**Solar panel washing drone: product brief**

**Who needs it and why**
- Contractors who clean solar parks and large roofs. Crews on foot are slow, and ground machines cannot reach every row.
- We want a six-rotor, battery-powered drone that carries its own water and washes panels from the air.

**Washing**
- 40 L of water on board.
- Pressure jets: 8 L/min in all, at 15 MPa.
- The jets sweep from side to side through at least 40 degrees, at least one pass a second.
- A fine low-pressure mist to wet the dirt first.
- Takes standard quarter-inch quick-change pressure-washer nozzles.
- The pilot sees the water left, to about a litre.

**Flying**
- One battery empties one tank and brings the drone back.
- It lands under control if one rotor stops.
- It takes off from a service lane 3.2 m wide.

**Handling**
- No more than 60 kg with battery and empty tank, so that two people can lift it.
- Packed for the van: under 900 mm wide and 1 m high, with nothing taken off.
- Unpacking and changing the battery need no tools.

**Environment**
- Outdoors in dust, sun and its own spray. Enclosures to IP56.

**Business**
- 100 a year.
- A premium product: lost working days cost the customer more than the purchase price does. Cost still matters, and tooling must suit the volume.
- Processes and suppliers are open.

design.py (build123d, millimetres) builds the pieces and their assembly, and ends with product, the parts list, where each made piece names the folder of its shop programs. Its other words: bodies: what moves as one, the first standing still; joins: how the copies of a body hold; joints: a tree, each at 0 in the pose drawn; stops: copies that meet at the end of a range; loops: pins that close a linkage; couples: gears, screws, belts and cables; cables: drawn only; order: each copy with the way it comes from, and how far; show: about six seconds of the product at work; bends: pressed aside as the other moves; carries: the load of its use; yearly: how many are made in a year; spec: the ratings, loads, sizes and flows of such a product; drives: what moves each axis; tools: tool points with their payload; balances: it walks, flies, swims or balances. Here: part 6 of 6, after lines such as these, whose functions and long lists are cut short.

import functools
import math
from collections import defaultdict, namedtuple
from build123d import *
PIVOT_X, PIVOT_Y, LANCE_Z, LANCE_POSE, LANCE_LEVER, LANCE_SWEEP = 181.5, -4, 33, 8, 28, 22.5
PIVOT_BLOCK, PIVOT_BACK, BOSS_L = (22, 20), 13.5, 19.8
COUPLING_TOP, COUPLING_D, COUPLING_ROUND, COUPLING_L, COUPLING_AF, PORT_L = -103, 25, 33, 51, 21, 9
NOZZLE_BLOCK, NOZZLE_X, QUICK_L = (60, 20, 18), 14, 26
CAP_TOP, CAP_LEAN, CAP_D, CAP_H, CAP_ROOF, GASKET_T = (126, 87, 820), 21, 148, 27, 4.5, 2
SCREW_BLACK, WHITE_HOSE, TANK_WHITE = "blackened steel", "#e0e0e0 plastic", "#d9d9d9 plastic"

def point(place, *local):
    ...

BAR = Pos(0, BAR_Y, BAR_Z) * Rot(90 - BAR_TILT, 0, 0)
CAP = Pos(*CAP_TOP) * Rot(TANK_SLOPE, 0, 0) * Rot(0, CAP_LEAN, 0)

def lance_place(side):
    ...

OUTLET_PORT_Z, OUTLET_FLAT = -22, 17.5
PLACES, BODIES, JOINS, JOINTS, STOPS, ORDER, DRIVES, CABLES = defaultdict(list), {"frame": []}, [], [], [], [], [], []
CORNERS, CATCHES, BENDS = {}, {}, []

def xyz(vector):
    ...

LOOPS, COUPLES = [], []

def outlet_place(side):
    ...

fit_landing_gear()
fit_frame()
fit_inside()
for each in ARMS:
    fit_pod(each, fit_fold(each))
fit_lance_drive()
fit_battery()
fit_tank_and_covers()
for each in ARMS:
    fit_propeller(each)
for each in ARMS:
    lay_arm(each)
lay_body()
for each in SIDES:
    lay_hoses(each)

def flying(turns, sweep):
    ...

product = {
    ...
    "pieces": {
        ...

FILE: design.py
        "Screw M4x16": {"bought": "ISO4762 M4x16 A4-80", "finish": SCREW_BLACK},
        "Screw M4x35": {"bought": "ISO4762 M4x35 A4-80", "finish": SCREW_BLACK},
        "Screw M5x12": {"bought": "ISO4762 M5x12 A4-80", "finish": SCREW_BLACK},
        "Screw M5x35": {"bought": "ISO4762 M5x35 A4-80", "finish": SCREW_BLACK},
        "Screw M5x45": {"bought": "ISO4762 M5x45 A4-80", "finish": SCREW_BLACK},
        "Screw M6x16": {"bought": "ISO4762 M6x16 A4-80", "finish": SCREW_BLACK},
        "Set screw M4x5": {"bought": "ISO4026 M4x5 A2", "finish": SCREW_BLACK},
        "Set screw M5x6": {"bought": "ISO4026 M5x6 A2", "finish": SCREW_BLACK},
        "Tapping screw 2.9x13": {"bought": "TAPPING 2.9x13 A2", "finish": SCREW_BLACK},
        "Tapping screw 2.9x16": {"bought": "TAPPING 2.9x16 A2", "finish": SCREW_BLACK},
        "Tapping screw 2.9x9.5": {"bought": "TAPPING 2.9x9.5 A2", "finish": SCREW_BLACK},
        "Tapping screw 3.9x13": {"bought": "TAPPING 3.9x13 A2", "finish": SCREW_BLACK},
        "Tapping screw 3.9x16": {"bought": "TAPPING 3.9x16 A2", "finish": SCREW_BLACK},
    },
    "bodies": BODIES,
    "joins": JOINS,
    "joints": JOINTS,
    "stops": STOPS,
    "bends": BENDS,
    "loops": LOOPS,
    "couples": COUPLES,
    "drives": DRIVES,
    "tools": [{"on": "Tank-1", "at": [0, 0, 520], "payload_kg": 40}],
    "balances": True,
    # 67.5 V, 277 A in a loaded hover and 600 A peak, from the battery through its fuse and its protection switch, straight into the plug on the potted power board.
    #   The plug's signal pins carry the flight CAN pair (current, charge and temperature; the remote's stop command) and the loop through the main switch. Either opens the protection switch.
    #   Each rotor: a 100 A fuse, its 100 A socket, an 8 mm loom (2 x 10 AWG in PTFE, a PWM pair and the flight CAN pair, loose in a braid) and the speed controller:
    #     40 A in hover, 59 A in the phases; 81 A with a rotor lost; 97 A peak. The controller limits the current, and the fuse clears a short.
    #     A loom is drawn in from the board's end, with its three slim plugs one behind the other. Three leads with lugs go on to the motor, which has no brake or encoder.
    #     The controller feeds the arm's lamp (12 V), and stays disarmed until the remote arms it.
    #   Pump: a 50 A fuse, its socket and an 8 mm loom of the same kind; its own driver takes 37 A, and sets its speed and its valve by the payload CAN pair.
    # Each rotor's throttle, and the remote's stop, is its own PWM line from the flight controller. The flight CAN pair stands by for both and brings back speed and current:
    #   it joins only the flight controller, the six controllers and the pack, as a star at 250 kbit/s (stubs to 1.7 m, 8.3 m in all) with a split 60 ohm terminator on the board.
    #   All that is wet is on the separate payload CAN pair: 500 kbit/s, 120 ohm in the hub and in the rear radar, and an isolated port of the hub for each lead at the front.
    # Five converters on the power board, each behind its own 2 A fuse, give 1 A: 28 V for the servo alone (0.45 A rated, 0.9 A at its peak torque), 12 V twice, and 5 V twice.
    #   The 5 mm flight trunk, in the left rail, takes both 5 V rails, each with its return, the six PWM lines and the flight CAN pair straight to the flight controller.
    #   The 6 mm payload trunk, in the right rail, takes 28 V, 12 V, 67.5 V (fused at 3 A) and the payload CAN pair to the hub.
    #     4 mm leads go on to the flight controller's second bus, the radio, the front radar, the servo, the weighing module and, through the front arms, each spray head (0.9 A).
    #   The second 12 V rail and the payload CAN pair run through the flow meter to the height radar and the rear radar.
    #   3 mm leads: main switch, radio to flight controller (the remote's commands), camera to radio, each load cell to its channel of the weighing module,
    #     mast aerials to flight controller, rod aerials to radio.
    # Water: basket, outlets with their valves, lower Y, strainer, suction pipe, upper Y, flow meter, pump; a 25 MPa hose to each lance, and from the pump's valve a low-pressure hose to each spray head.
    "cables": CABLES,
    "order": ORDER,
    "show": [flying(1, 82), flying(3, -44), flying(5, 82), flying(7, -44), flying(8, 0)],
    "carries": [{"on": ["Tank-1"], "newtons": 392}],
    # The sweep's torques are in N mm
    "spec": {"grams": 52000, "volts": 67.5, "ip": 56, "work": [{"drive": "sweep", "by": "motor", "out": "left lance", "travel": 2 * LANCE_SWEEP, "newtons": 500, "rated": 600}],
             "flows": [{"of": "water", "bar": 0.06, "in": xyz(point(CAP, 0, 0, -CAP_H)), "out": xyz(point(outlet_place(1), 0, OUTLET_FLAT - 4, OUTLET_PORT_Z)), "bore": 6},
                       {"of": "water", "bar": 150, "in": xyz(point(BAR * lance_place(1), 0, PIVOT_BLOCK[1] / 2 + 5, 0)),
                        "out": xyz(point(BAR * lance_place(1), NOZZLE_X, COUPLING_TOP - COUPLING_L - NOZZLE_BLOCK[1] - QUICK_L, 0)), "bore": 3}]},
}
